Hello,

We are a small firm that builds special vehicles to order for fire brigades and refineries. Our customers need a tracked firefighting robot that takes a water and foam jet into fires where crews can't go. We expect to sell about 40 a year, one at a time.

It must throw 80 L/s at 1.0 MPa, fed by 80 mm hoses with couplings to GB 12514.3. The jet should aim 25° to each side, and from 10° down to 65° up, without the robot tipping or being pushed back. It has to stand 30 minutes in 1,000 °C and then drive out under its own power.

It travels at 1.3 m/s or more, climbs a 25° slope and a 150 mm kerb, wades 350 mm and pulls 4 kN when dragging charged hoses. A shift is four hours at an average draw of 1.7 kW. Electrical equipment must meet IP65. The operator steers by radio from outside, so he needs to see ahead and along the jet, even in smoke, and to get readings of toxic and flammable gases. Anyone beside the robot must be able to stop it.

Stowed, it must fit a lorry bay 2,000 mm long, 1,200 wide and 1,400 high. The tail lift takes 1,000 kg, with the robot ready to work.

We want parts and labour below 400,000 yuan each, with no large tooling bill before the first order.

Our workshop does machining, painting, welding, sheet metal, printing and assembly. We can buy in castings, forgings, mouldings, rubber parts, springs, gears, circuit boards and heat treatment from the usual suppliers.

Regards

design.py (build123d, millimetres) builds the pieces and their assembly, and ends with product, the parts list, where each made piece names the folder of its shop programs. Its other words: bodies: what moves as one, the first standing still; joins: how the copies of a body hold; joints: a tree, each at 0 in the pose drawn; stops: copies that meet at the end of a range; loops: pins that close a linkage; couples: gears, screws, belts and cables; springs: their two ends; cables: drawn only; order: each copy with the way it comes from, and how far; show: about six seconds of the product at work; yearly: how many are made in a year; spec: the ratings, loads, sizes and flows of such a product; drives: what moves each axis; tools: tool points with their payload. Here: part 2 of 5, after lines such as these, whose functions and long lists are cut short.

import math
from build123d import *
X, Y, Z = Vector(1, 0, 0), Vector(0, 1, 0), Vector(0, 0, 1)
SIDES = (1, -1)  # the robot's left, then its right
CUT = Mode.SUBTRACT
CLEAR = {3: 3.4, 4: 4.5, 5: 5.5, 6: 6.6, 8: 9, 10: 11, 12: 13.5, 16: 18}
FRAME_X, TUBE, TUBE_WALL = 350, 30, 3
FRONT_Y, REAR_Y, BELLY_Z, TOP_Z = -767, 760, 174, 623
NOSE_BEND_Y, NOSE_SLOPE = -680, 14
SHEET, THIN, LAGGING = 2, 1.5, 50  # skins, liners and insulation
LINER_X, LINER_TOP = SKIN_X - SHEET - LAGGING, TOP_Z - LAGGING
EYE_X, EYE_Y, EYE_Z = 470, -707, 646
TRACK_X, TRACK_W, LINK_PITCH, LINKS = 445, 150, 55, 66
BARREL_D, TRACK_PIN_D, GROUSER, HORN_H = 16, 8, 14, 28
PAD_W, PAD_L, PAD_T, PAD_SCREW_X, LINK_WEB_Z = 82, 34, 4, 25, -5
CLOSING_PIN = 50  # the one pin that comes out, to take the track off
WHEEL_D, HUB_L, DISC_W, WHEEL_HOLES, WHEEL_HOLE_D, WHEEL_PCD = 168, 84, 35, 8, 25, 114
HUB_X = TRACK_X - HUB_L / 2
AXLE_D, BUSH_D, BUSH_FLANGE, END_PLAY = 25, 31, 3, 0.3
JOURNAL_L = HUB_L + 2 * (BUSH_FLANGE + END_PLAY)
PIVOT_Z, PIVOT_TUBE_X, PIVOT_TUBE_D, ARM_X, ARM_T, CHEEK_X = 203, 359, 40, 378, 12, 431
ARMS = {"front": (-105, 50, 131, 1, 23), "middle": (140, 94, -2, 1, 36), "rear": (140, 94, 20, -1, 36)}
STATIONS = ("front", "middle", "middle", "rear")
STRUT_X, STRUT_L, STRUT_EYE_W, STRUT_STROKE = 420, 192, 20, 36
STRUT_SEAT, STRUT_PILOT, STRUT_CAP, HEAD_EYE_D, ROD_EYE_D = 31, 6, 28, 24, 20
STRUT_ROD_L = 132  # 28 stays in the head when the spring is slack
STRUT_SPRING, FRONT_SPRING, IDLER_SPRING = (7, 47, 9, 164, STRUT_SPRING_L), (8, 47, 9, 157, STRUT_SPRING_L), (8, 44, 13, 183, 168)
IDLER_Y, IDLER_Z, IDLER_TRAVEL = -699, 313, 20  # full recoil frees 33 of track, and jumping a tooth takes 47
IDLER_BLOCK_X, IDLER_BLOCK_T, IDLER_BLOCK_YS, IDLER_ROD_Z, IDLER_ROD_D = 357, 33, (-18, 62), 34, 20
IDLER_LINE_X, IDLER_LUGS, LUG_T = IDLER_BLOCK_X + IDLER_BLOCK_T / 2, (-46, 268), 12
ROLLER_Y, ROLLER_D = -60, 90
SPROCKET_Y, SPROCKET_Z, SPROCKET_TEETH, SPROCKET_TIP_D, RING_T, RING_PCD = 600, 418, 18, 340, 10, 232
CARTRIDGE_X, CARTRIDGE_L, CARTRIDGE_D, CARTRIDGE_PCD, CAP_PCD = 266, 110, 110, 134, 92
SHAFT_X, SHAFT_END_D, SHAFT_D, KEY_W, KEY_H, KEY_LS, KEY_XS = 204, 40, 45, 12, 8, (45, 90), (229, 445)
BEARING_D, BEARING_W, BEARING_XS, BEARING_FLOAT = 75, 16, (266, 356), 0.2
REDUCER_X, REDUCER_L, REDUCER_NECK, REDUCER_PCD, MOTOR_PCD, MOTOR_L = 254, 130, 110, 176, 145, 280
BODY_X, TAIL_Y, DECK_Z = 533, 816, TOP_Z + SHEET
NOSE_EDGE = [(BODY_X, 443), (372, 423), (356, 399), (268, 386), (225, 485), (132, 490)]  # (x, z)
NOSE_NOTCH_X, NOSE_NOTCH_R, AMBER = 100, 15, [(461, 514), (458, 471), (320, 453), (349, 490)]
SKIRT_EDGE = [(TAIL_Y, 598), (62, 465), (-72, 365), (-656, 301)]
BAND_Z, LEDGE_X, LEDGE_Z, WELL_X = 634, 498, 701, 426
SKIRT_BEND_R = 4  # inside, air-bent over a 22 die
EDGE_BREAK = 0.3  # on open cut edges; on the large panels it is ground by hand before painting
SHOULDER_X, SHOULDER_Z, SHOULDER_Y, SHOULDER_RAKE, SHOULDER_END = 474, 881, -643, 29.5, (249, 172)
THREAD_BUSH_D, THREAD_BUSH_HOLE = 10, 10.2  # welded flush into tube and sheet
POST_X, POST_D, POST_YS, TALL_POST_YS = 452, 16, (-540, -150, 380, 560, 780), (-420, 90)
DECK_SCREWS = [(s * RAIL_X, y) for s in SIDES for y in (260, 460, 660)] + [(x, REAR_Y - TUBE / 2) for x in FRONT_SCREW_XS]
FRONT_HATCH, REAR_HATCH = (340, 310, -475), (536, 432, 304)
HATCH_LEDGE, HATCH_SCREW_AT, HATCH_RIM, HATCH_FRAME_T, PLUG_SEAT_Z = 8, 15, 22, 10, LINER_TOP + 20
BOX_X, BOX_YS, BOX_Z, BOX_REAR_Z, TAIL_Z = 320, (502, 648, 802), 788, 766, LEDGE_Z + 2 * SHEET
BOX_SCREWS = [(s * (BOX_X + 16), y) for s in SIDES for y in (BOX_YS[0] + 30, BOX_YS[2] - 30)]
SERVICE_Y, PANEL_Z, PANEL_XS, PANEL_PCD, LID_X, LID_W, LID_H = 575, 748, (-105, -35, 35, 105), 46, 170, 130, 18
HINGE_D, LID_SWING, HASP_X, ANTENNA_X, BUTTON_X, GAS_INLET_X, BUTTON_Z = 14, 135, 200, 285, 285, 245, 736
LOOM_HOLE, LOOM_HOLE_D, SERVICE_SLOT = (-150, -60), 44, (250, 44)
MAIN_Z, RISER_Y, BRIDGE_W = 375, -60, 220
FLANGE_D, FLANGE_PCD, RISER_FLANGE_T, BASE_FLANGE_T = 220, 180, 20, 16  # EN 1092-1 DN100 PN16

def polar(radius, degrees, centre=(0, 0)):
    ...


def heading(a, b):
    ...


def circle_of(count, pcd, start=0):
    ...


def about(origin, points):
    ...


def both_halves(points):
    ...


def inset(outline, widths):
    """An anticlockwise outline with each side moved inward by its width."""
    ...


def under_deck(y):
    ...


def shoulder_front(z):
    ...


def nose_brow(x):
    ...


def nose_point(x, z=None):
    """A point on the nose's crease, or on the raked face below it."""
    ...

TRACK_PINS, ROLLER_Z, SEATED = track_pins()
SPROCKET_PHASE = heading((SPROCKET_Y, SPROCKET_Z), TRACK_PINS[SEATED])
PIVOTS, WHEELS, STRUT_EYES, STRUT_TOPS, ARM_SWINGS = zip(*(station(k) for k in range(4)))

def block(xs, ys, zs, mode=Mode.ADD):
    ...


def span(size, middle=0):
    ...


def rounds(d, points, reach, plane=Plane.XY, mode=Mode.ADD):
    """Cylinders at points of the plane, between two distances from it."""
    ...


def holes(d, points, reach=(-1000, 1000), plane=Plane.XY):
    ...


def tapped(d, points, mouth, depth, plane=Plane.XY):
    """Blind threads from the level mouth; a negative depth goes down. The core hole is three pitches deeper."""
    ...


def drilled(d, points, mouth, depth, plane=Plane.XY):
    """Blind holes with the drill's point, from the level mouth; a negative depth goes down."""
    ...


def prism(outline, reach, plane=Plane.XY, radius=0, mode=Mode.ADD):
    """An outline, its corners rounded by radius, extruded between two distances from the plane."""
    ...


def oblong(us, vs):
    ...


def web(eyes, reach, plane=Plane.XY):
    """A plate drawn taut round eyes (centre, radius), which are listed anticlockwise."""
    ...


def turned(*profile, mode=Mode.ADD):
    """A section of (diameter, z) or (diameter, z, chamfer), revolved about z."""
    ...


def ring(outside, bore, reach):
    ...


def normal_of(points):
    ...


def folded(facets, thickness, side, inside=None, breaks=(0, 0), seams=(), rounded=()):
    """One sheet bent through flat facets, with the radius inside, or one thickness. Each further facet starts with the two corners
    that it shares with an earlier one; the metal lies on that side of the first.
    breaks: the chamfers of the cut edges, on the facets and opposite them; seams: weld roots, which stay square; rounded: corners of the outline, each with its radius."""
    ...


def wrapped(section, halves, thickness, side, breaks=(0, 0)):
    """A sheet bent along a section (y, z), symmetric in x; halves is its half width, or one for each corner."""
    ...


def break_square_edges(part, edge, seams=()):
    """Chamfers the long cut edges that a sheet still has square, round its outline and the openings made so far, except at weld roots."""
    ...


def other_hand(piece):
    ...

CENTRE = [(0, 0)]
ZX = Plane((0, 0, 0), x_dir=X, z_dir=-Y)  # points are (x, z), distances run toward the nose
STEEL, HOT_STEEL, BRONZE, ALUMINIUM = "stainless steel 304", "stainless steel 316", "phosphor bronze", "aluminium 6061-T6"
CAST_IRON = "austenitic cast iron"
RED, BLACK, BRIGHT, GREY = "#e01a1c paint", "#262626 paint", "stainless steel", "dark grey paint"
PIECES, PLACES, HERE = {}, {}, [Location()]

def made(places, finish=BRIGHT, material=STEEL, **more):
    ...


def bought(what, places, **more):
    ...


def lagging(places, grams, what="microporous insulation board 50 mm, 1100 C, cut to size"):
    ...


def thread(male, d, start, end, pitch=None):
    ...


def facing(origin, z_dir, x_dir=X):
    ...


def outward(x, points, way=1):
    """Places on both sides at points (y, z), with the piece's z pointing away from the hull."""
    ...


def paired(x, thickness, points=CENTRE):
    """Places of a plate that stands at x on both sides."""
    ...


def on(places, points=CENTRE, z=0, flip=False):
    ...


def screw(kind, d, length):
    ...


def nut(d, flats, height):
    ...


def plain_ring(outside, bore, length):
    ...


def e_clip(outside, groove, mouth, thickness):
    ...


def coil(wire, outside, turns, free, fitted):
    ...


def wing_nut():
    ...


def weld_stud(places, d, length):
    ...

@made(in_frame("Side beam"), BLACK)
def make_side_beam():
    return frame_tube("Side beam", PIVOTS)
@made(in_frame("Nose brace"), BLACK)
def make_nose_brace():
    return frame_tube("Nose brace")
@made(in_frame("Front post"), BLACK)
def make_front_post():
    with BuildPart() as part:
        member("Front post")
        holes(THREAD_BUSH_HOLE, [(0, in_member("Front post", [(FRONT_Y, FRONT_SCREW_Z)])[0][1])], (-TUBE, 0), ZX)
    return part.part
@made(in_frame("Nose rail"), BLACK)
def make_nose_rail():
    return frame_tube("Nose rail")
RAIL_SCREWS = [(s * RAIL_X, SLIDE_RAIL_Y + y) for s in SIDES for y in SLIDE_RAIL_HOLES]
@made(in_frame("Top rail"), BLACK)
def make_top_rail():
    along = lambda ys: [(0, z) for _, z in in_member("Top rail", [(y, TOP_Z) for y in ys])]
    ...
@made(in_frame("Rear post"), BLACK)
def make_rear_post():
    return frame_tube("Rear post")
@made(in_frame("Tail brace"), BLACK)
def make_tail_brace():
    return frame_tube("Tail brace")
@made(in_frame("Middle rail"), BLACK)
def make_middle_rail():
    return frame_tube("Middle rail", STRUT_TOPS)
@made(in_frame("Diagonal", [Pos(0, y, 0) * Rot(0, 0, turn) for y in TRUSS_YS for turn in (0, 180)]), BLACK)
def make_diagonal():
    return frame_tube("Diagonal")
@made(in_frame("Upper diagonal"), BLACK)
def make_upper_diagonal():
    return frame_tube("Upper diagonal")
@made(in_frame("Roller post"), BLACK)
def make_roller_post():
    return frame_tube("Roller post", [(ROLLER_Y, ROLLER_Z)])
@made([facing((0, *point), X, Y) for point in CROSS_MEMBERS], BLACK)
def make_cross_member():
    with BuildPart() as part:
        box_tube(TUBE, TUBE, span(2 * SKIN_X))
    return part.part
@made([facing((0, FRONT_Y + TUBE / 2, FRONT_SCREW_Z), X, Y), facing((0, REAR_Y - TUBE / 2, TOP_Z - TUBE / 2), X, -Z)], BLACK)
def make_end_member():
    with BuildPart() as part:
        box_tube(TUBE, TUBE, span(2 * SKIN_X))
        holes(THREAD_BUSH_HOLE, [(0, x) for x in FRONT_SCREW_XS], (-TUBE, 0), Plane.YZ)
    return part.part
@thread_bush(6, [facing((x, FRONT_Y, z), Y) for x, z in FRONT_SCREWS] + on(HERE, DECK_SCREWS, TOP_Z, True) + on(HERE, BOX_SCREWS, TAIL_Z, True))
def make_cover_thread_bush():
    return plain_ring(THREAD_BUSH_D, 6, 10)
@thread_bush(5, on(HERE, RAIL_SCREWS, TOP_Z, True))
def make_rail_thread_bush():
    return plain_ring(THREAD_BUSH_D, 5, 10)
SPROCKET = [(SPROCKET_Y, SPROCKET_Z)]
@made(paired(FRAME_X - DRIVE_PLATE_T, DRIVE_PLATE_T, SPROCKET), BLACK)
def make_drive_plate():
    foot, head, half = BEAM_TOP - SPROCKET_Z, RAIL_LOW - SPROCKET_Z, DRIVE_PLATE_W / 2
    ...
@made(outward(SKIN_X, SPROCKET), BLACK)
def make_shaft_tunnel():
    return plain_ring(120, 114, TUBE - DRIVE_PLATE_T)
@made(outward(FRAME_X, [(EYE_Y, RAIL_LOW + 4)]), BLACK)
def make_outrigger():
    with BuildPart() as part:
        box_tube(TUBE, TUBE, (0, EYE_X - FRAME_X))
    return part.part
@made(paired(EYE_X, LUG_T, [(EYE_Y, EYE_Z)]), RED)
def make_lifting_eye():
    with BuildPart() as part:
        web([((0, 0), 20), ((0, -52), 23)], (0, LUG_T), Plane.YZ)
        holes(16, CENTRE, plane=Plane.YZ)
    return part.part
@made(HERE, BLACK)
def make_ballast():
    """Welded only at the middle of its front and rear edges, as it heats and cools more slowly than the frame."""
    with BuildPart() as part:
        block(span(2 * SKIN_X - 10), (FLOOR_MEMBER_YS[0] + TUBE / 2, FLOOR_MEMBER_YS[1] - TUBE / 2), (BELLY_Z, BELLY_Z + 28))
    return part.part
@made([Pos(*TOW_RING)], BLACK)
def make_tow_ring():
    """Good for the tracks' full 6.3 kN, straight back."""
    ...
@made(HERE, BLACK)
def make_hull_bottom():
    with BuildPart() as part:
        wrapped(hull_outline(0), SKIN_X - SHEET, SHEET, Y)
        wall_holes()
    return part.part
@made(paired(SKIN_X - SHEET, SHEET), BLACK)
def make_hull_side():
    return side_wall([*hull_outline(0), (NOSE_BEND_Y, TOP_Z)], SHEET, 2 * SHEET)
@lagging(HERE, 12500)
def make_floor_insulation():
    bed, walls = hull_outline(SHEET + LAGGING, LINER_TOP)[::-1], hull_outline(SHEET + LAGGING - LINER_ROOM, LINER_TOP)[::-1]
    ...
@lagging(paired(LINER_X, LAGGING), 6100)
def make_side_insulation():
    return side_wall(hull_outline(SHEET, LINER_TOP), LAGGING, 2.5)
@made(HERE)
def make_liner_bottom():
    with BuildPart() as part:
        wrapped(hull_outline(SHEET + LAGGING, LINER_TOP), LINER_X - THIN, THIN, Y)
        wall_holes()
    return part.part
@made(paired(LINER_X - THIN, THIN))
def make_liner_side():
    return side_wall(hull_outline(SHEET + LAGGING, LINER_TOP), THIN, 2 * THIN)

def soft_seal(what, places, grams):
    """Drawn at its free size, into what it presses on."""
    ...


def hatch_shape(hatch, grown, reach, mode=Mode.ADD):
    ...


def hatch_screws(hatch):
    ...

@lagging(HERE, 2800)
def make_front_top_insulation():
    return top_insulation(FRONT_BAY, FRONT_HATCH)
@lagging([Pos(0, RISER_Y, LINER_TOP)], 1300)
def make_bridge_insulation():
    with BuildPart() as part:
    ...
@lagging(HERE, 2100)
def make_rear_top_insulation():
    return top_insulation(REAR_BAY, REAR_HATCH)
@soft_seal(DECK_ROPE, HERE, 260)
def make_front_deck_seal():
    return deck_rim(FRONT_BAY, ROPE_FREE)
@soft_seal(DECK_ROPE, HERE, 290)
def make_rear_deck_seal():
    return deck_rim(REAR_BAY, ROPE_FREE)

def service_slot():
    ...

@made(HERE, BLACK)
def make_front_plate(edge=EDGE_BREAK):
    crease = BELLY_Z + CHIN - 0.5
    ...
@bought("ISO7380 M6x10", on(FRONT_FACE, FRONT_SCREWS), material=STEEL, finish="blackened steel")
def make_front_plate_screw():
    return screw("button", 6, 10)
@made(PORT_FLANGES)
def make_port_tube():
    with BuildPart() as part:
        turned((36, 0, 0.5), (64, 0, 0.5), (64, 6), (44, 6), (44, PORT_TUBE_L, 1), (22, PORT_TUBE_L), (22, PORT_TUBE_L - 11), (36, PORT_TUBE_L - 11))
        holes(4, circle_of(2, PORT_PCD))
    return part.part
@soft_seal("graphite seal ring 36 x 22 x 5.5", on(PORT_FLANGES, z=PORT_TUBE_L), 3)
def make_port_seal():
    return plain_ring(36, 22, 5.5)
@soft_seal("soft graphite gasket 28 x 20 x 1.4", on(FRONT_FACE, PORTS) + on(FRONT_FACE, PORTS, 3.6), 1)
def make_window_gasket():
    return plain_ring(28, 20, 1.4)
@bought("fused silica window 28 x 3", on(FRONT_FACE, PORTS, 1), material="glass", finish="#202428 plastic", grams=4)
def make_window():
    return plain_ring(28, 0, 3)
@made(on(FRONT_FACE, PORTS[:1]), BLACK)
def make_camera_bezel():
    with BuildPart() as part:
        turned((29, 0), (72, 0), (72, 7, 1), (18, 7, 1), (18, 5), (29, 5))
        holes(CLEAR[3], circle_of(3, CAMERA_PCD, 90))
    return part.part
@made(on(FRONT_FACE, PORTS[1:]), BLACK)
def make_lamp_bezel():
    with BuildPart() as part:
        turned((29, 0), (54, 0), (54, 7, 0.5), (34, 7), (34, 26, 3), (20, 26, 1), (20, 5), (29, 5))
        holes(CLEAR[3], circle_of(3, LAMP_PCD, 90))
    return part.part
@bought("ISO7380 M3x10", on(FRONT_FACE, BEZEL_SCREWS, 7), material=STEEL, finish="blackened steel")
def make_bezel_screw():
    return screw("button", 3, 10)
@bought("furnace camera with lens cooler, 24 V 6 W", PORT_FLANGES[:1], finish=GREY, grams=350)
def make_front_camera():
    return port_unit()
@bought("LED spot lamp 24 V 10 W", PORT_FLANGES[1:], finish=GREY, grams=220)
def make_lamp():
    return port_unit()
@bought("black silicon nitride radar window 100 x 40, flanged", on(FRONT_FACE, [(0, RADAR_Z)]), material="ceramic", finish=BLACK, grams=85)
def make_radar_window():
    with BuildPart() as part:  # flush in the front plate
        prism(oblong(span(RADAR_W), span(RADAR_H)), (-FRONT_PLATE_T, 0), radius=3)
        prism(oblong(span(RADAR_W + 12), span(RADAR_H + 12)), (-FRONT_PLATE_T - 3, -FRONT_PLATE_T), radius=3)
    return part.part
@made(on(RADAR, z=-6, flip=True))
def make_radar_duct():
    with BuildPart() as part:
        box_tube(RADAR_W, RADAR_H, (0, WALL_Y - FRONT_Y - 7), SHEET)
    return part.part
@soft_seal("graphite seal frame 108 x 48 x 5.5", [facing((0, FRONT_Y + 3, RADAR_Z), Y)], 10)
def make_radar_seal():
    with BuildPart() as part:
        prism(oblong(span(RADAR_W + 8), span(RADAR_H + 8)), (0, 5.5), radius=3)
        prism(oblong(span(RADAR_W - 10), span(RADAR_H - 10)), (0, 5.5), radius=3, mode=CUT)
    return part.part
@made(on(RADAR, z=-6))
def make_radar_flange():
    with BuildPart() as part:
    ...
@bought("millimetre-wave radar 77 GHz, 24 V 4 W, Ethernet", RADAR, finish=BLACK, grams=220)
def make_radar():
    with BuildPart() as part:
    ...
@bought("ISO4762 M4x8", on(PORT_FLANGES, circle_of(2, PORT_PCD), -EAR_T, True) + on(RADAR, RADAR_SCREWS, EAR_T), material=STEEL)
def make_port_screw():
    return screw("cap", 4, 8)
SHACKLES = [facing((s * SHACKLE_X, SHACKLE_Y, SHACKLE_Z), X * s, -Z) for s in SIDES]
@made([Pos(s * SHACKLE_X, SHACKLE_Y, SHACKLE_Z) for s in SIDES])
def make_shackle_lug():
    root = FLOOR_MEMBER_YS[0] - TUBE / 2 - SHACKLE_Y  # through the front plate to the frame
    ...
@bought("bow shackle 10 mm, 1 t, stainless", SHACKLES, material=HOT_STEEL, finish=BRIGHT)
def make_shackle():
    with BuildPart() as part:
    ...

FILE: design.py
@bought("bow shackle 10 mm, 1 t, stainless", SHACKLES, material=HOT_STEEL, finish=BRIGHT)
def make_shackle_pin():
    with BuildPart() as part:
        turned((0, -19), (11, -19, 1), (11, 18), (16, 18), (16, 21), (0, 21))
        prism(oblong(span(14), (20, 38)), span(5), Plane.YZ, 4)
    return part.part


# ---------------------------------------------------------------- deck and red body

POSTS = [(s * POST_X, y) for s in SIDES for y in POST_YS + TALL_POST_YS]
BROW_SEAMS = [Edge.make_line(nose_brow(0), nose_brow(BODY_X) - X * across) for across in (0, 2 * BODY_X)]


@made(HERE, RED)
def make_deck(edge=EDGE_BREAK):
    with BuildPart() as part:
        folded([[(x, y, TOP_Z) for x, y in oblong(span(2 * BODY_X), (NOSE_BEND_Y, TAIL_Y))],
                [(-BODY_X, NOSE_BEND_Y, TOP_Z), (BODY_X, NOSE_BEND_Y, TOP_Z), nose_brow(BODY_X), nose_brow(0), nose_brow(BODY_X) - X * 2 * BODY_X]],
               SHEET, Z, breaks=(edge, edge), seams=BROW_SEAMS)
        holes(FLANGE_D + 2, [(0, RISER_Y)])
        holes(LOOM_HOLE_D, [LOOM_HOLE])
        service_slot()
        holes(7, DECK_SCREWS)
        holes(CLEAR[6], POSTS)
        holes(6.5, RAIL_SCREWS)
        for hatch in (FRONT_HATCH, REAR_HATCH):
            hatch_shape(hatch, HATCH_LEDGE, (TOP_Z, DECK_Z), CUT)
            holes(5.5, hatch_screws(hatch))
        for s in SIDES:
            slope = Plane((s * (EYE_X + LUG_T / 2), EYE_Y, under_deck(EYE_Y)), x_dir=X, z_dir=(0, *polar(1, 90 + NOSE_SLOPE)))
            prism(oblong(span(LUG_T + 2), span(47)), span(10), slope, mode=CUT)
    return part.part


# The front cover lifts off with the door raised. The rear one slides out under the turret's sill once the tail deck is off, and its soft
# plug is pulled out after it; the pump then comes out behind the turret. The motors come out with their reducers once turret, monitor and deck are off, and the batteries after them.
HATCH_CUSHION = "ceramic fibre blanket 50 mm, 1260 C, sewn into silica cloth"


def hatch_frame(hatch):
    with BuildPart() as part:
        hatch_shape(hatch, HATCH_RIM, (TOP_Z - HATCH_FRAME_T, TOP_Z))
        hatch_shape(hatch, 0, (0, TOP_Z), CUT)
        tapped(4, hatch_screws(hatch), TOP_Z, -5.5)
    return part.part


def hatch_seal(hatch):
    with BuildPart() as part:
        hatch_shape(hatch, HATCH_LEDGE - 0.5, (DECK_Z - 3, DECK_Z))
        hatch_shape(hatch, 0.5, (0, DECK_Z), CUT)
    return part.part


def hatch_cover(hatch):
    with BuildPart() as part:
        hatch_shape(hatch, HATCH_RIM, (DECK_Z, DECK_Z + SHEET))
        holes(5, hatch_screws(hatch))
    return part.part


def hatch_plug(hatch):
    with BuildPart() as part:
        hatch_shape(hatch, -HATCH_LEDGE - 2, (LINER_TOP + SHEET, PLUG_SEAT_Z))
        hatch_shape(hatch, -2, (PLUG_SEAT_Z, DECK_Z))
    return part.part


@made(HERE)
def make_front_hatch_frame():
    return hatch_frame(FRONT_HATCH)


@made(HERE)
def make_rear_hatch_frame():
    return hatch_frame(REAR_HATCH)


@soft_seal("graphited felt gasket tape 7 x 3, joined to a loop", HERE, 15)
def make_front_hatch_seal():
    return hatch_seal(FRONT_HATCH)


@soft_seal("graphited felt gasket tape 7 x 3, joined to a loop", HERE, 22)
def make_rear_hatch_seal():
    return hatch_seal(REAR_HATCH)


@made(HERE, RED)
def make_front_hatch_cover():
    return hatch_cover(FRONT_HATCH)


@made(HERE, RED)
def make_rear_hatch_cover():
    return hatch_cover(REAR_HATCH)


@lagging(HERE, 800, HATCH_CUSHION)
def make_front_hatch_insulation():
    return hatch_plug(FRONT_HATCH)


@lagging(HERE, 1700, HATCH_CUSHION)
def make_rear_hatch_insulation():
    return hatch_plug(REAR_HATCH)


@bought("ISO7380 M4x8", on(HERE, hatch_screws(FRONT_HATCH) + hatch_screws(REAR_HATCH), DECK_Z + SHEET), material=STEEL)
def make_hatch_screw():
    return screw("button", 4, 8)


def transit(what, grams):
    return bought(f"split compression cable transit {what}, fire-rated, IP67", HERE, material="silicone", finish="black rubber", grams=grams)


def cable_ways():
    """A bore for each cable and hose that rises through the deck."""
    for lead in CABLES:
        for (_, a, _), (_, b, _) in zip(lead["through"], lead["through"][1:]):
            if min(a[2], b[2]) < TOP_Z < max(a[2], b[2]):
                holes(lead["d"], [a[:2]])


@transit("for a 44 hole", 35)
def make_loom_grommet():
    with BuildPart() as part:
        rounds(LOOM_HOLE_D + 1, [LOOM_HOLE], (DECK_Z - 20, DECK_Z))
        cable_ways()
    return part.part


@transit("for a 250 x 44 slot", 260)
def make_service_grommet():
    with BuildPart() as part:
        prism(oblong(span(SERVICE_SLOT[0] + 1), span(SERVICE_SLOT[1] + 1, SERVICE_Y)), (DECK_Z - 20, DECK_Z), radius=15.5)
        cable_ways()
    return part.part


@lagging(HERE, 420)
def make_harness_insulation():
    front, back, hatch = BOX_YS[0] + 8, SERVICE_Y + 65, REAR_HATCH[2] + REAR_HATCH[1] / 2 + HATCH_RIM + 2
    with BuildPart() as part:
        prism([(front, DECK_Z + 7), (hatch, DECK_Z + 7), *oblong((hatch, back), (DECK_Z, TAIL_Z - SHEET))[:3], (front, TAIL_Z - SHEET)], span(SERVICE_SLOT[0] + 90), Plane.YZ)
        service_slot()
    return part.part


NOSE_FACE = [nose_point(BODY_X), *(nose_point(*point) for point in NOSE_EDGE), nose_point(NOSE_NOTCH_X)]
NOSE_PLANE = Plane(nose_point(*AMBER[0]), x_dir=nose_point(BODY_X) - nose_point(0), z_dir=-normal_of(NOSE_FACE))
AMBER_OUTLINE = [tuple(NOSE_PLANE.to_local_coords(nose_point(*point)))[:2] for point in AMBER[::-1]]


@made(HERE, RED)
def make_left_nose_fairing(edge=EDGE_BREAK):
    with BuildPart() as part:
        folded([[nose_brow(0), nose_brow(BODY_X), nose_point(BODY_X), nose_point(0)], [NOSE_FACE[-1], *NOSE_FACE[:-1]]], SHEET, -Y,
               breaks=(edge, edge), seams=BROW_SEAMS, rounded=[(nose_point(*corner), NOSE_NOTCH_R) for corner in NOSE_EDGE[-2:]])
        prism(AMBER_OUTLINE, span(10), NOSE_PLANE, mode=CUT)
        break_square_edges(part, edge, BROW_SEAMS)
    return part.part


@made(HERE, RED)
def make_right_nose_fairing(edge=EDGE_BREAK):
    return other_hand(make_left_nose_fairing(edge))


@bought("amber glass reflector, cut to outline, left", HERE, material="glass", finish="#e3c234 plastic", grams=60)
def make_left_reflector():
    with BuildPart() as part:
        prism(inset(AMBER_OUTLINE, 0.6), (0, SHEET), NOSE_PLANE)
        prism(inset(AMBER_OUTLINE, -6), (-3, 0), NOSE_PLANE, 3)
    return part.part


@bought("amber glass reflector, cut to outline, right", HERE, material="glass", finish="#e3c234 plastic", grams=60)
def make_right_reflector():
    return other_hand(make_left_reflector())


def post(length):
    with BuildPart() as part:
        rounds(POST_D, CENTRE, (0, length))
        tapped(6, CENTRE, 0, 14)
        tapped(6, CENTRE, length, -14)
    return part.part


@made([Pos(s * POST_X, y, DECK_Z) for s in SIDES for y in POST_YS])
def make_skirt_post():
    return post(LEDGE_Z - DECK_Z)


@made([Pos(s * POST_X, y, DECK_Z) for s in SIDES for y in TALL_POST_YS])
def make_shoulder_post():
    return post(SHOULDER_Z - DECK_Z)


@bought("ISO7380 M6x12", on(HERE, POSTS, TOP_Z, True), material=STEEL)
def make_post_screw():
    return screw("button", 6, 12)


@made(HERE, RED)
def make_left_skirt(edge=EDGE_BREAK):
    crease = [(BODY_X, SHOULDER_Y + 1, BAND_Z), (BODY_X, TAIL_Y, BAND_Z)]
    ledge = [(LEDGE_X, shoulder_front(LEDGE_Z + SHEET), LEDGE_Z), (LEDGE_X, TAIL_Y, LEDGE_Z)]
    with BuildPart() as part:
        folded([[*crease, *((BODY_X, *point) for point in SKIRT_EDGE), nose_point(*NOSE_EDGE[0]), nose_point(BODY_X), nose_brow(BODY_X) + Z * SHEET],
                [*crease, *ledge[::-1]], [*ledge, (WELL_X, TAIL_Y, LEDGE_Z), (WELL_X, ledge[0][1], LEDGE_Z)]], SHEET, X, SKIRT_BEND_R, (edge, edge))
        holes(8, [(POST_X, y) for y in POST_YS])
        holes(18, [(POST_X, y) for y in TALL_POST_YS])
    return part.part


@made(HERE, RED)
def make_right_skirt(edge=EDGE_BREAK):
    return other_hand(make_left_skirt(edge))


@bought("ISO7380 M6x12", [Pos(s * POST_X, y, LEDGE_Z + SHEET) for s in SIDES for y in POST_YS[:3]], material=STEEL)
def make_skirt_screw():
    return screw("button", 6, 12)


SHOULDER_FOOT = [(LEDGE_X - 2, shoulder_front(LEDGE_Z + SHEET), LEDGE_Z + SHEET), (LEDGE_X - 2, SHOULDER_END[0], LEDGE_Z + SHEET)]
SHOULDER_EDGE = [(SHOULDER_X, shoulder_front(SHOULDER_Z), SHOULDER_Z), (SHOULDER_X, SHOULDER_END[1], SHOULDER_Z)]


@made(HERE, RED)
def make_left_shoulder_cover(edge=EDGE_BREAK):
    with BuildPart() as part:
        folded([[*SHOULDER_FOOT, *SHOULDER_EDGE[::-1]], [*SHOULDER_EDGE, *((WELL_X, y, z) for _, y, z in SHOULDER_EDGE[::-1])]], SHEET, X, breaks=(0, edge))
        holes(8, [(POST_X, y) for y in TALL_POST_YS])
    return part.part


@made(HERE, RED)
def make_right_shoulder_cover(edge=EDGE_BREAK):
    return other_hand(make_left_shoulder_cover(edge))


def shoulder_plane(end):
    """The plane of a shoulder's front (0) or back (1) plate, with z toward the nose."""
    foot, edge = SHOULDER_FOOT[end][1:], SHOULDER_EDGE[end][1:]
    return Plane((0, *foot), x_dir=X, z_dir=(0, *polar(1, heading(foot, edge) + 90))).offset(SHEET * (0.5 - end))


def shoulder_plate(end, below, edge=0):
    corners = [*below, SHOULDER_FOOT[end], SHOULDER_EDGE[end], (WELL_X, *SHOULDER_EDGE[end][1:])]
    with BuildPart() as part:
        prism([tuple(shoulder_plane(end).to_local_coords(Vector(corner)))[:2] for corner in corners], span(SHEET))
        if edge:
            chamfer(part.edges().filter_by(Plane.XY), edge)
    return part.part


@made([shoulder_plane(0).location * Rot(0, turn, 0) for turn in (0, 180)], RED)
def make_shoulder_front(edge=EDGE_BREAK):
    return shoulder_plate(0, [(x, shoulder_front(z), z) for x, z in ((WELL_X, DECK_Z + 0.5), (BODY_X - 0.5, DECK_Z + 0.5), (BODY_X - 0.5, BAND_Z + 3))], edge)


@made([shoulder_plane(1).location * Rot(0, turn, 0) for turn in (0, 180)], RED)
def make_shoulder_back():
    return shoulder_plate(1, [(WELL_X, *SHOULDER_FOOT[1][1:])])


@bought("ISO7380 M6x12", [Pos(s * POST_X, y, SHOULDER_Z + SHEET) for s in SIDES for y in TALL_POST_YS], material=STEEL, finish=RED)
def make_shoulder_screw():
    return screw("button", 6, 12)


@made(HERE, RED)
def make_tail_deck(edge=EDGE_BREAK):
    z, front, back = TAIL_Z - SHEET, BOX_YS[0] - 4, TAIL_Y + 3
    with BuildPart() as part:
        folded([[(x, y, z) for x, y in oblong(span(2 * LEDGE_X), (front, back))],
                [(x, front, h) for x, h in oblong(span(2 * WELL_X - 2), (z, DECK_Z + 6))],
                [(-LEDGE_X, back, z), (LEDGE_X, back, z), *((x, back, h) for x, h in both_halves([(BODY_X + SHEET, BAND_Z), (BODY_X + SHEET, SKIRT_EDGE[0][1])]))]],
               SHEET, Z, breaks=(edge, edge))
        service_slot()
        break_square_edges(part, edge)
        holes(8, [(s * POST_X, y) for s in SIDES for y in POST_YS[3:]])
        holes(THREAD_BUSH_HOLE, BOX_SCREWS)
    return part.part


@bought("ISO7380 M6x12", [Pos(s * POST_X, y, TAIL_Z) for s in SIDES for y in POST_YS[3:]], material=STEEL)
def make_tail_screw():
    return screw("button", 6, 12)


@bought("ISO7380 M6x10", on(HERE, DECK_SCREWS, DECK_Z), material=STEEL)
def make_deck_screw():
    return screw("button", 6, 10)


# ---------------------------------------------------------------- service box

BOX_SECTION = [(BOX_YS[0], TAIL_Z), (BOX_YS[0], BOX_Z), (BOX_YS[1], BOX_Z), (BOX_YS[2], BOX_REAR_Z), (BOX_YS[2], TAIL_Z)]
BOX_TOP = BOX_Z + SHEET
ANTENNAS = [Pos(s * ANTENNA_X, SERVICE_Y, BOX_TOP) for s in SIDES]
BUTTON, PROBE, GAS_INLET = ([facing((x, BOX_YS[2] + SHEET, BUTTON_Z), Y)] for x in (-BUTTON_X, BUTTON_X, GAS_INLET_X))
PANEL_PLACES = [Pos(x, SERVICE_Y, PANEL_Z) for x in PANEL_XS]
HINGE_AT = (-LID_X - SHEET - HINGE_D / 2, SERVICE_Y, BOX_TOP + HINGE_D / 2)


@made(HERE, RED)
def make_service_box(edge=EDGE_BREAK):
    with BuildPart() as part:
        wrapped(BOX_SECTION, BOX_X, SHEET, -Y, (0, edge))
        prism(oblong(span(2 * LID_X - 40), span(LID_W - 34, SERVICE_Y)), (0, 1000), radius=8, mode=CUT)
        break_square_edges(part, edge)
        holes(12.5, [(s * ANTENNA_X, SERVICE_Y) for s in SIDES])
        holes(22.5, [(-BUTTON_X, BUTTON_Z)], (-1000, -BOX_YS[1]), ZX)
        holes(12.5, [(BUTTON_X, BUTTON_Z), (GAS_INLET_X, BUTTON_Z)], (-1000, -BOX_YS[1]), ZX)
    return part.part


@made(HERE, RED)
def make_left_box_end(edge=EDGE_BREAK):
    wall = [(BOX_X, *point) for point in BOX_SECTION]
    with BuildPart() as part:
        folded([wall, [wall[0], wall[-1], (BOX_X + 26, BOX_YS[2], TAIL_Z), (BOX_X + 26, BOX_YS[0], TAIL_Z)]], SHEET, X, breaks=(0, edge))
        holes(7, BOX_SCREWS[:2])
    return part.part


@made(HERE, RED)
def make_right_box_end(edge=EDGE_BREAK):
    return other_hand(make_left_box_end(edge))


@bought("ISO7380 M6x10", on(HERE, BOX_SCREWS, TAIL_Z + SHEET), material=STEEL)
def make_box_screw():
    return screw("button", 6, 10)


@made([Pos(0, SERVICE_Y, PANEL_Z)])
def make_service_panel():
    half, depth = LID_W / 2 - 15, BOX_Z - PANEL_Z
    with BuildPart() as part:
        wrapped([(-half, depth), (-half, 0), (half, 0), (half, depth)], LID_X - 15, 4, -Y)
        holes(28, [(x, 0) for x in PANEL_XS])
        holes(4, [(x, s * PANEL_PCD / 2) for x in PANEL_XS for s in SIDES])
    return part.part


@lagging([Pos(0, SERVICE_Y, TAIL_Z)], 900)
def make_box_insulation():
    with BuildPart() as part:
        block(span(2 * LID_X + 100), span(LID_W + 8), (0, BOX_Z - TAIL_Z))
        block(span(2 * LID_X - 29), span(LID_W - 21), span(500), CUT)
        block(span(500), span(30), (0, 24), CUT)
    return part.part


def panel_fitting(d, height, bore=0):
    with BuildPart() as part:
        turned((bore, -28), (27, -28, 1), (27, 0), (56, 0), (56, 3), (d, 3), (d, height, 1.5), (bore, height))
        holes(CLEAR[4], circle_of(2, PANEL_PCD, 90))
    return part.part


@bought("key switch with a 12 A push-to-reset breaker, flange mount, 60 V", PANEL_PLACES[:1], finish="black plastic", grams=90)
def make_power_switch():
    return panel_fitting(26, 20)


@bought("charging socket, keyed, 60 V 50 A, IP67", PANEL_PLACES[3:], finish="orange plastic", grams=120)
def make_charging_socket():
    return panel_fitting(34, 26)


@bought("self-sealing coolant quick coupling DN8", PANEL_PLACES[1:3], material=STEEL, finish=BRIGHT)
def make_coolant_coupling():
    return panel_fitting(22, 32, 8)


@bought("ISO4762 M4x8", on(PANEL_PLACES, circle_of(2, PANEL_PCD, 90), 3), material=STEEL)
def make_panel_screw():
    return screw("cap", 4, 8)


@made([Pos(0, SERVICE_Y, BOX_TOP)], RED)
def make_service_lid(edge=EDGE_BREAK):
    top = [Vector(x, y, LID_H) for x, y in oblong(span(2 * LID_X), span(LID_W))]
    rims = [(a + (b - a).normalized() * SHEET * 1.5, b - (b - a).normalized() * SHEET * 1.5) for a, b in zip(top, [*top[1:], top[0]])]
    with BuildPart() as part:
        folded([top, *([a, b, b - Z * LID_H, a - Z * LID_H] for a, b in rims)], SHEET, Z, breaks=(edge, edge))
    return part.part


@lagging([Pos(0, SERVICE_Y, BOX_TOP)], 180, "ceramic fibre pad 18 mm, cut to size")
def make_lid_insulation():
    with BuildPart() as part:
        block(span(2 * LID_X - 5), span(LID_W - 5), (0, LID_H))
    return part.part


@bought("weld-on hinge 14 x 100, stainless", [facing(HINGE_AT, Y)], material=STEEL, finish=BRIGHT)
def make_lid_hinge_base():
    with BuildPart() as part:
        turned((0, -50), (HINGE_D, -50, 3), (HINGE_D, -20.2), (8, -20.2), (8, 20.2), (HINGE_D, 20.2), (HINGE_D, 50, 3), (0, 50))
    return part.part


@bought("weld-on hinge 14 x 100, stainless", on([facing(HINGE_AT, Y)], z=-20), material=STEEL, finish=BRIGHT)
def make_lid_hinge_leaf():
    return plain_ring(HINGE_D, 8.2, 40)


@made([Pos(HINGE_AT[0], SERVICE_Y, BOX_TOP)], RED)
def make_lid_stop():
    foot = HINGE_D / 2 - (LID_H + SHEET - HINGE_D / 2) * math.sqrt(2)
    with BuildPart() as part:
        prism([(foot - 6, 0), (foot - 6, 6), (foot - 20, 20), (-44, 20), (-50, 0)], span(LUG_T), ZX)
    return part.part


@made([Pos(HASP_X, SERVICE_Y, BOX_TOP)], RED)
def make_lid_hasp():
    with BuildPart() as part:
        prism(oblong((LID_X + SHEET - HASP_X, 18), span(36)), (0, 3), radius=2)
        holes(10, CENTRE)
    return part.part


@weld_stud([Pos(HASP_X, SERVICE_Y, BOX_TOP)], 8, 16)
def make_lid_stud():
    return plain_ring(8, 0, 16)


@bought("DIN315 M8", [Pos(HASP_X, SERVICE_Y, BOX_TOP + 3)], material=STEEL)
def make_lid_wing_nut():
    return wing_nut()


@bought("rod antenna on a ceramic bush, M12", ANTENNAS, finish=BRIGHT, grams=60, threads=[thread(True, 12, (0, 0, 0), (0, 0, -16))])
def make_antenna():
    with BuildPart() as part:
        turned((0, -16), (12, -16, 0.6), (12, 0), (36, 0), (36, 4), (18, 5), (16, 18), (5, 18), (5, 90, 1), (0, 90))
    return part.part


@bought("thermocouple probe type K, M12", PROBE, finish=BRIGHT, grams=30, threads=[thread(True, 12, (0, 0, 0), (0, 0, -16))])
def make_heat_probe():
    with BuildPart() as part:
        turned((0, -16), (12, -16, 0.6), (12, 0), (20, 0), (20, 6), (4, 6), (4, 30, 1), (0, 30))
    return part.part


@bought("sintered gas sampling filter, bulkhead M12", GAS_INLET, material=HOT_STEEL, finish=BRIGHT, threads=[thread(True, 12, (0, 0, 0), (0, 0, -16))])
def make_gas_inlet():
    with BuildPart() as part:
        turned((0, -16), (12, -16, 0.6), (12, 0), (20, 0), (20, 4), (14, 4), (14, 18, 2), (0, 18))
    return part.part


@bought("ISO4035 M12", on(ANTENNAS + PROBE + GAS_INLET, z=-SHEET, flip=True), material=STEEL)
def make_bush_nut():
    return nut(12, 18, 6)


@bought("emergency stop button 22 mm, two NC contacts, 60 V 6 A", BUTTON, finish="red plastic", grams=80, threads=[thread(True, 22, (0, 0, 0), (0, 0, -30), 1.5)])
def make_stop_button():
    with BuildPart() as part:
        turned((0, -30), (22, -30, 1), (22, 0), (30, 0), (30, 10), (18, 10), (18, 16), (40, 16), (40, 27, 5), (0, 27))
    return part.part


@bought("panel nut M22x1.5", on(BUTTON, z=-SHEET, flip=True), material=STEEL, finish=BRIGHT, threads=[thread(False, 22, (0, 0, 0), (0, 0, 5), 1.5)])
def make_button_nut():
    return nut(22, 27, 5)


# ---------------------------------------------------------------- tracks

LINK_PLACES = [Pos(s * TRACK_X, *a) * Rot(heading(a, b), 0, 0) for s in SIDES for a, b in zip(TRACK_PINS, [*TRACK_PINS[1:], TRACK_PINS[0]])]
PAD_SCREWS = [(s * PAD_SCREW_X, LINK_PITCH / 2) for s in SIDES]


def link_casting():
    """Three barrels with a grouser at one pin, two at the next; two rails for the wheels, and a guide horn between them."""
    top, clear = BARREL_D / 2, BARREL_D / 2 + 1.5
    with BuildPart() as part:
        block(span(66), (clear, LINK_PITCH - clear), (LINK_WEB_Z, 1))
        block(span(26), (0, clear), (LINK_WEB_Z, 1))
        for s in SIDES:
            rail = [(44, 0), (51, 0), (51, 12), (41.5, 44), (41.5, LINK_PITCH), (32, LINK_PITCH), (32, clear), (44, clear)]
            prism([(s * x, y) for x, y in rail], (LINK_WEB_Z, top))
            rounds(BARREL_D, [(LINK_PITCH, 0)], (s * 16.6, s * 42.4), Plane.YZ)
        for reach in ((-TRACK_W / 2, -43), (-16, 16), (43, TRACK_W / 2)):
            rounds(BARREL_D, CENTRE, reach, Plane.YZ)
            prism(both_halves([(2.5, -GROUSER), (4.5, -5)]), reach, Plane.YZ)
        prism([(LINK_PITCH / 2 + y, z) for y, z in both_halves([(14, 0), (12, HORN_H - 3), (9, HORN_H)])], span(8), Plane.YZ)
    return part.part


@made(LINK_PLACES, material=HOT_STEEL)
def make_track_link():
    casting = link_casting()
    with BuildPart() as part:
        add(casting)
        holes(TRACK_PIN_D + 0.2, CENTRE, plane=Plane.YZ)
        holes(TRACK_PIN_D + 0.4, [(LINK_PITCH, 0)], plane=Plane.YZ)
        holes(10, [(LINK_PITCH / 2, HORN_H - 10)], plane=Plane.YZ)
        holes(6, PAD_SCREWS)
    return part.part


PINNED_LINKS = [k for k in range(2 * LINKS) if k % LINKS != CLOSING_PIN]


@made([LINK_PLACES[k] * facing((-TRACK_W / 2, 0, 0), X, Y) for k in PINNED_LINKS])
def make_track_pin():
    return plain_ring(TRACK_PIN_D, 0, TRACK_W)


@bought("grooved clevis pin 8 x 154, A2", [LINK_PLACES[side * LINKS + CLOSING_PIN] * facing((s * TRACK_W / 2, 0, 0), -X * s, Y) for side, s in enumerate(SIDES)],
        material=STEEL, finish=BRIGHT)
def make_closing_pin():
    groove, end = TRACK_W + END_PLAY, TRACK_W + 4
    with BuildPart() as part:
        turned((0, -3), (14, -3, 1), (14, 0), (TRACK_PIN_D, 0), (TRACK_PIN_D, groove), (6, groove), (6, groove + 0.8), (TRACK_PIN_D, groove + 0.8), (TRACK_PIN_D, end, 1), (0, end))
    return part.part


@bought("DIN6799 6", on(PLACES["Closing pin"], z=TRACK_W + END_PLAY), material="stainless spring steel 301")
def make_closing_clip():
    return e_clip(12.3, 6, 5.3, 0.7)


@made(on(LINK_PLACES, [(0, LINK_PITCH / 2)], LINK_WEB_Z - PAD_T), BLACK)
def make_track_pad():
    with BuildPart() as part:
        prism(oblong(span(PAD_W), span(PAD_L)), (0, PAD_T), radius=4)
        holes(CLEAR[6], [(x, 0) for x, _ in PAD_SCREWS])
    return part.part


@bought("ISO7380 M6x10", on(LINK_PLACES, PAD_SCREWS, LINK_WEB_Z - PAD_T, True), material=STEEL)
def make_pad_screw():
    return screw("button", 6, 10)


# ---------------------------------------------------------------- wheels, arms and struts

IDLER, ROLLER = [(IDLER_Y, IDLER_Z)], [(ROLLER_Y, ROLLER_Z)]
HUBS, ROLLERS, PIVOT_TUBES = outward(HUB_X, [*WHEELS, *IDLER]), outward(HUB_X, ROLLER), outward(PIVOT_TUBE_X, PIVOTS)
JOURNAL_START = -BUSH_FLANGE - END_PLAY
JOURNAL_END = JOURNAL_START + JOURNAL_L


def both_ends(places, inward=0):
    return [place * end for place in places for end in (Pos(0, 0, inward) * Rot(180, 0, 0), Pos(0, 0, HUB_L - inward))]


def at_stations(places, kinds):
    return [place for k, place in enumerate(places) if STATIONS[k % 4] in kinds]


@made(HUBS)
def make_wheel_hub():
    with BuildPart() as part:
        turned((BUSH_D, 0, 0.5), (49.9, 0, 0.5), (49.9, 10), (55, 10), (55, HUB_L - 10), (49.9, HUB_L - 10), (49.9, HUB_L, 0.5), (BUSH_D, HUB_L, 0.5))
    return part.part


@made(both_ends(HUBS, DISC_W))
def make_wheel_disc():
    rim, back, face = WHEEL_D - 10, DISC_W - 10, DISC_W - 4
    with BuildPart() as part:
        turned((rim, 0), (WHEEL_D, 0, 2), (WHEEL_D, DISC_W, 1), (rim, DISC_W), (rim - 8, face), (50, face), (50, back), (rim, back, 3))
        holes(WHEEL_HOLE_D, circle_of(WHEEL_HOLES, WHEEL_PCD))
    return part.part


@made(ROLLERS)
def make_return_roller():
    with BuildPart() as part:
        turned((BUSH_D, 0, 0.5), (44, 0), (44, 2), (ROLLER_D, 2, 1), (ROLLER_D, DISC_W), (46, DISC_W), (46, HUB_L - DISC_W), (ROLLER_D, HUB_L - DISC_W),
               (ROLLER_D, HUB_L - 2, 1), (44, HUB_L - 2), (44, HUB_L), (BUSH_D, HUB_L, 0.5))
    return part.part


@made(PIVOT_TUBES)
def make_pivot_tube():
    with BuildPart() as part:
        turned((BUSH_D, 0, 0.5), (PIVOT_TUBE_D, 0, 0.5), (PIVOT_TUBE_D, HUB_L, 0.5), (BUSH_D, HUB_L, 0.5))
    return part.part


@made(both_ends(HUBS + ROLLERS + PIVOT_TUBES), "blackened steel", CAST_IRON)
def make_bush():
    with BuildPart() as part:
        turned((AXLE_D, -24), (BUSH_D + 0.08, -24, 0.6), (BUSH_D + 0.08, 0), (38, 0), (38, BUSH_FLANGE), (AXLE_D, BUSH_FLANGE, 0.8))
    return part.part


def stub_axle(hub_x, root_x, shank, shank_d=AXLE_D - 0.1):
    """A journal with hot clearance, a collar back to the face root_x, and a shank behind it."""
    collar = root_x - hub_x - JOURNAL_START
    with BuildPart() as part:
        turned((0, collar - shank), (shank_d, collar - shank, 1), (shank_d, collar), (36, collar), (36, 0), (AXLE_D - 0.2, 0), (AXLE_D - 0.2, JOURNAL_L, 1), (0, JOURNAL_L))
        tapped(10, CENTRE, JOURNAL_L, -20)
    return part.part


@made(outward(HUB_X + JOURNAL_START, WHEELS))
def make_wheel_axle():
    return stub_axle(HUB_X, ARM_X + ARM_T, ARM_T + 4)


@made(outward(HUB_X + JOURNAL_START, IDLER))
def make_idler_axle():
    axle = stub_axle(HUB_X, IDLER_BLOCK_X + IDLER_BLOCK_T, IDLER_BLOCK_T - 1, AXLE_D + 0.06)
    with BuildPart() as part:
        add(axle)
        drilled(7, [(0, IDLER_LINE_X - HUB_X - JOURNAL_START)], 13, -4.5, Plane.YZ)  # the nose of the spring cup locks it here
    return part.part


@made(on(ROLLERS, z=JOURNAL_START))
def make_roller_axle():
    return stub_axle(HUB_X, FRAME_X, TUBE - 0.5)


@made(on(PIVOT_TUBES, z=JOURNAL_START))
def make_pivot_axle():
    return stub_axle(PIVOT_TUBE_X, FRAME_X, TUBE - 0.5)


STRUT_PIN_END = STRUT_X + STRUT_EYE_W / 2 + END_PLAY


@made(outward(FRAME_X, STRUT_TOPS), BLACK)
def make_strut_pin():
    end = STRUT_PIN_END - FRAME_X
    collar = end - STRUT_EYE_W - 2 * END_PLAY
    with BuildPart() as part:
        turned((0, 0.5 - TUBE), (AXLE_D - 0.1, 0.5 - TUBE, 1), (AXLE_D - 0.1, 0), (32, 0), (32, collar), (19.8, collar), (19.8, end, 0.8), (0, end))
        tapped(10, CENTRE, end, -20)
    return part.part


def end_cap(d, height, edge):
    with BuildPart() as part:
        turned((CLEAR[10], 0), (d, 0, 0.5), (d, height, edge), (22.4, height), (CLEAR[10], height - 5.7))
    return part.part

@made(on(HUBS, z=JOURNAL_END))
def make_hub_cap():
    return end_cap(52, 12, 3)


@made(on(ROLLERS + PIVOT_TUBES, z=JOURNAL_END) + outward(STRUT_PIN_END, STRUT_TOPS))
def make_pin_cap():
    return end_cap(37, 8, 1)


@bought("ISO10642 M10x25", on(PLACES["Hub cap"], z=12), material=STEEL)
def make_hub_cap_screw():
    return screw("sunk", 10, 25)


@bought("ISO10642 M10x25", on(PLACES["Pin cap"], z=8), material=STEEL, finish="blackened steel")
def make_pin_cap_screw():
    return screw("sunk", 10, 25)


def swing_arm(k):
    wheel, eye = about(PIVOTS[k], (WHEELS[k], STRUT_EYES[k]))
    with BuildPart() as part:
        web([((0, 0), 30), *[(wheel, 27), (eye, 19)][::1 if wheel[0] > 0 else -1]], (0, ARM_T), Plane.YZ)
        holes(PIVOT_TUBE_D + 0.3, CENTRE, plane=Plane.YZ)
        holes(AXLE_D + 0.2, [wheel], plane=Plane.YZ)
        holes(20.3, [eye], plane=Plane.YZ)
    return part.part


@made(at_stations(paired(ARM_X, ARM_T, PIVOTS), ["front"]))
def make_front_arm():
    return swing_arm(0)


@made(at_stations(paired(ARM_X, ARM_T, PIVOTS), ["middle"]))
def make_middle_arm():
    return swing_arm(1)


@made(at_stations(paired(ARM_X, ARM_T, PIVOTS), ["rear"]))
def make_rear_arm():
    return swing_arm(3)


CHEEKS = [place * Rot(ARMS[STATIONS[k % 4]][2], 0, 0) for k, place in enumerate(paired(CHEEK_X, 6, PIVOTS))]


def cheek(lever):
    with BuildPart() as part:
        web([((0, 0), 26), ((lever, 0), 15)], (0, 6), Plane.YZ)
        holes(PIVOT_TUBE_D + 0.3, CENTRE, plane=Plane.YZ)
        holes(16.4, [(lever, 0)], plane=Plane.YZ)
    return part.part


@made(at_stations(CHEEKS, ["front"]))
def make_short_cheek():
    return cheek(ARMS["front"][1])


@made(at_stations(CHEEKS, ["middle", "rear"]))
def make_long_cheek():
    return cheek(ARMS["middle"][1])


BOSS_END = STRUT_X - STRUT_EYE_W / 2 - 1


@made(outward(ARM_X, STRUT_EYES))
def make_strut_boss():
    with BuildPart() as part:
        turned((12, 0), (20, 0, 0.5), (20, ARM_T), (28, ARM_T), (28, BOSS_END - ARM_X, 0.5), (12, BOSS_END - ARM_X))
    return part.part


@bought("shoulder screw ISO 7379 16x30-M12, A2", outward(BOSS_END, STRUT_EYES), material=STEEL, finish=BRIGHT, threads=[thread(True, 12, (0, 0, 0), (0, 0, -18))])
def make_strut_bolt():
    with BuildPart() as part:
        turned((0, -18), (12, -18, 1), (12, 0), (15.95, 0), (15.95, 30), (24, 30), (24, 41, 1), (0, 41))
        prism(circle_of(6, 9.2), (35, 41), mode=CUT)
    return part.part


STRUT_FEET = [facing((s * STRUT_X, *eye), (0, *polar(1, heading(eye, top)))) for s in SIDES for eye, top in zip(STRUT_EYES, STRUT_TOPS)]
STRUT_HEADS = on(STRUT_FEET, z=STRUT_L, flip=True)


def strut_eye(bore, shoulder):
    for s in SIDES:
        block((s * STRUT_EYE_W / 2, s * 30), span(60), (-30, shoulder), CUT)
    holes(bore, CENTRE, plane=Plane.YZ)


@made(STRUT_HEADS)
def make_strut_head():
    end, floor = STRUT_L - STRUT_SEAT - STRUT_PILOT - STRUT_STROKE, STRUT_L - STRUT_ROD_L - STRUT_STROKE - 2
    with BuildPart() as part:
        turned((0, -18), (38, -18, 7), (38, 22), (56, 22, 0.5), (56, 25), (51.8, 25), (51.8, STRUT_CAP), (28, STRUT_CAP), (28, end, 1), (16, end, 0.5), (16, floor), (0, floor))
        strut_eye(HEAD_EYE_D, 20)
    return part.part


@made(on(STRUT_HEADS, z=25), BLACK)
def make_strut_sleeve():
    return plain_ring(56, 52, 102)


@made(STRUT_FEET)
def make_strut_rod():
    pilot = STRUT_SEAT + STRUT_PILOT
    with BuildPart() as part:
        turned((0, -14), (34, -14, 6), (34, 26), (51, 26, 0.5), (51, STRUT_SEAT), (28, STRUT_SEAT), (28, pilot, 1), (15.8, pilot), (15.8, STRUT_ROD_L, 1), (0, STRUT_ROD_L))
        strut_eye(ROD_EYE_D, 24)
    return part.part


@made([place * facing((-STRUT_EYE_W / 2, 0, 0), X, Y) for place in STRUT_HEADS], "blackened steel", CAST_IRON)
def make_head_eye_bush():
    return plain_ring(HEAD_EYE_D + 0.06, 20, STRUT_EYE_W)


@made([place * facing((-STRUT_EYE_W / 2, 0, 0), X, Y) for place in STRUT_FEET], "blackened steel", CAST_IRON)
def make_rod_eye_bush():
    return plain_ring(ROD_EYE_D + 0.06, 16, STRUT_EYE_W)


@made(on(STRUT_FEET, z=STRUT_SEAT), BLACK)
def make_strut_cup():
    return plain_ring(50, 48, 42)


@made(on(at_stations(STRUT_FEET, ["middle", "rear"]), z=STRUT_SEAT), material="spring steel")
def make_strut_spring():
    return coil(*STRUT_SPRING)


@made(on(at_stations(STRUT_FEET, ["front"]), z=STRUT_SEAT), material="spring steel")
def make_front_spring():
    return coil(*FRONT_SPRING)


@made(on(at_stations(STRUT_FEET, ["front"]), z=STRUT_SEAT + STRUT_PILOT))
def make_bump_collar():
    return plain_ring(25, 17, STRUT_STROKE - ARMS["front"][4])


# ---------------------------------------------------------------- idler adjusters

IDLER_LINES = [facing((s * IDLER_LINE_X, IDLER_Y, IDLER_Z), Y) for s in SIDES]
IDLER_RODS = [(0, s * IDLER_ROD_Z) for s in SIDES]
IDLER_SPRING_AT = IDLER_BLOCK_YS[1] + 4
IDLER_SEAT_AT = IDLER_SPRING_AT + IDLER_SPRING[4]


@made(paired(FRAME_X, 6, IDLER), BLACK)
def make_idler_bracket(edge=EDGE_BREAK):
    with BuildPart() as part:
        prism(oblong((IDLER_LUGS[0] - 2, IDLER_LUGS[1] + LUG_T + 8), span(108)), (0, 6), Plane.YZ, 4)
        prism(oblong((IDLER_BLOCK_YS[1] - 20, IDLER_LUGS[1] - 10), span(40)), span(20), Plane.YZ, 4, CUT)
        break_square_edges(part, edge)
    return part.part


@made([line * Pos(0, 0, z) for line in IDLER_LINES for z in IDLER_LUGS], BLACK, threads=[thread(False, 12, (0, 0, LUG_T), (0, 0, 0))])
def make_idler_lug():
    with BuildPart() as part:
        prism(oblong(span(IDLER_BLOCK_T + 2), span(98)), (0, LUG_T), radius=2)
        holes(IDLER_ROD_D + 0.25, IDLER_RODS)
        holes(12, CENTRE)
    return part.part


@made(on(IDLER_LINES, IDLER_RODS, IDLER_LUGS[0]))
def make_idler_rod():
    return plain_ring(IDLER_ROD_D, 0, IDLER_LUGS[1] + LUG_T - IDLER_LUGS[0])


@made(outward(IDLER_BLOCK_X, IDLER), "blackened steel", CAST_IRON)
def make_idler_block():
    with BuildPart() as part:
        block(IDLER_BLOCK_YS, span(100), (0, IDLER_BLOCK_T))
        holes(AXLE_D, CENTRE)
        holes(IDLER_ROD_D + 0.25, [(v, IDLER_BLOCK_T / 2) for _, v in IDLER_RODS], plane=Plane.YZ)
        holes(16, [(0, IDLER_BLOCK_T / 2)], (0, IDLER_BLOCK_YS[1]), Plane.YZ)
    return part.part


@made(on(IDLER_LINES, z=IDLER_SPRING_AT))
def make_spring_cup():
    nose = 9 - IDLER_SPRING_AT
    with BuildPart() as part:
        turned((0, nose), (6.5, nose, 0.5), (6.5, nose + 5), (15.8, nose + 5, 0.5), (15.8, -4), (42, -4), (42, 0), (27, 0), (27, 10, 1), (0, 10))
    return part.part


@made(on(IDLER_LINES, z=IDLER_SPRING_AT), BLACK, "spring steel")
def make_idler_spring():
    return coil(*IDLER_SPRING)


@made(on(IDLER_LINES, z=IDLER_SEAT_AT, flip=True))
def make_spring_guide():
    length = IDLER_SPRING[4] - 10 - IDLER_TRAVEL
    with BuildPart() as part:
        turned((0, -6), (13, -6), (13, -12), (42, -12, 1), (42, 0), (27, 0), (27, length, 2), (0, length))
    return part.part


@bought("ISO4017 M12x70", on(IDLER_LINES, z=IDLER_SEAT_AT + 6 + 70), material=STEEL, finish="blackened steel")
def make_tension_screw():
    with BuildPart() as part:
        turned((0, -70), (12, -70, 0.6), (12, 0), (0, 0))
        prism(circle_of(6, 20.8), (0, 7.5))
    return part.part


@bought("ISO4035 M12", on(IDLER_LINES, z=IDLER_LUGS[1] + LUG_T), material=STEEL, finish="blackened steel")
def make_tension_lock_nut():
    return nut(12, 18, 6)


# ---------------------------------------------------------------- track drives

DRIVES = outward(0, SPROCKET)
SPROCKETS = [drive * Rot(0, 0, s * SPROCKET_PHASE) for s, drive in zip(SIDES, DRIVES)]
MOTORS = [facing((s * (REDUCER_X - REDUCER_L / 2), SPROCKET_Y - REDUCER_NECK, SPROCKET_Z), -Y, Z) for s in SIDES]
REDUCER = "right-angle planetary reducer size 142, 33:1, hollow output 40, 450 N m rated, 900 N m peak"
SERVO = "brushless servo motor 130 frame, 48 V 4 kW, 3000 rpm, 13 N m, with encoder and 16 N m spring brake"
DRIVE_BEARING = "ball bearing 6009, 45 x 75 x 16, high-temperature, graphite cage"
TORQUE_PINS = circle_of(2, CAP_PCD, 90)  # they take the reducer's reaction


def keyway(reach):
    block((0, SHAFT_END_D / 2 + 3.3), span(KEY_W), reach, CUT)  # DIN 6885


@made(on(DRIVES, z=CARTRIDGE_X), BLACK)
def make_shaft_cartridge():
    flange, outer_seat = FRAME_X - CARTRIDGE_X, BEARING_XS[1] - CARTRIDGE_X - BEARING_FLOAT
    with BuildPart() as part:
        turned((BEARING_D, 0, 0.5), (CARTRIDGE_D - 1, 0, 1), (CARTRIDGE_D - 1, flange - 13), (CARTRIDGE_D - 0.1, flange - 11),
               (CARTRIDGE_D - 0.1, flange + 0.5), (152, flange + 0.5),
               (152, flange + 12, 1), (CARTRIDGE_D, flange + 12), (CARTRIDGE_D, CARTRIDGE_L, 0.5), (BEARING_D, CARTRIDGE_L, 0.5), (BEARING_D, outer_seat),
               (68, outer_seat), (68, BEARING_W), (BEARING_D, BEARING_W))
        holes(CLEAR[8], circle_of(6, CARTRIDGE_PCD))
        tapped(6, circle_of(6, CAP_PCD), 0, 14)
        tapped(6, circle_of(6, CAP_PCD), CARTRIDGE_L, -14)
        drilled(8, TORQUE_PINS, 0, 10)
    return part.part


@bought("full-face graphite gasket 152 x 112, 0.5 mm", on(DRIVES, z=FRAME_X), material="graphite", finish=BLACK, grams=5)
def make_cartridge_seal():
    with BuildPart() as part:
        ring(152, CARTRIDGE_D + 2, (0, 0.5))
        holes(CLEAR[8], circle_of(6, CARTRIDGE_PCD))
    return part.part


@bought("spring pin ISO 8752 8x20", on(DRIVES, TORQUE_PINS, CARTRIDGE_X - 10), material="spring steel", finish="blackened steel")
def make_torque_pin():
    return plain_ring(8, 5, 20)  # as fitted, its slit shut


@bought("ISO4762 M8x20", on(DRIVES, circle_of(6, CARTRIDGE_PCD), FRAME_X + 12), material=STEEL)
def make_cartridge_screw():
    return screw("cap", 8, 20)
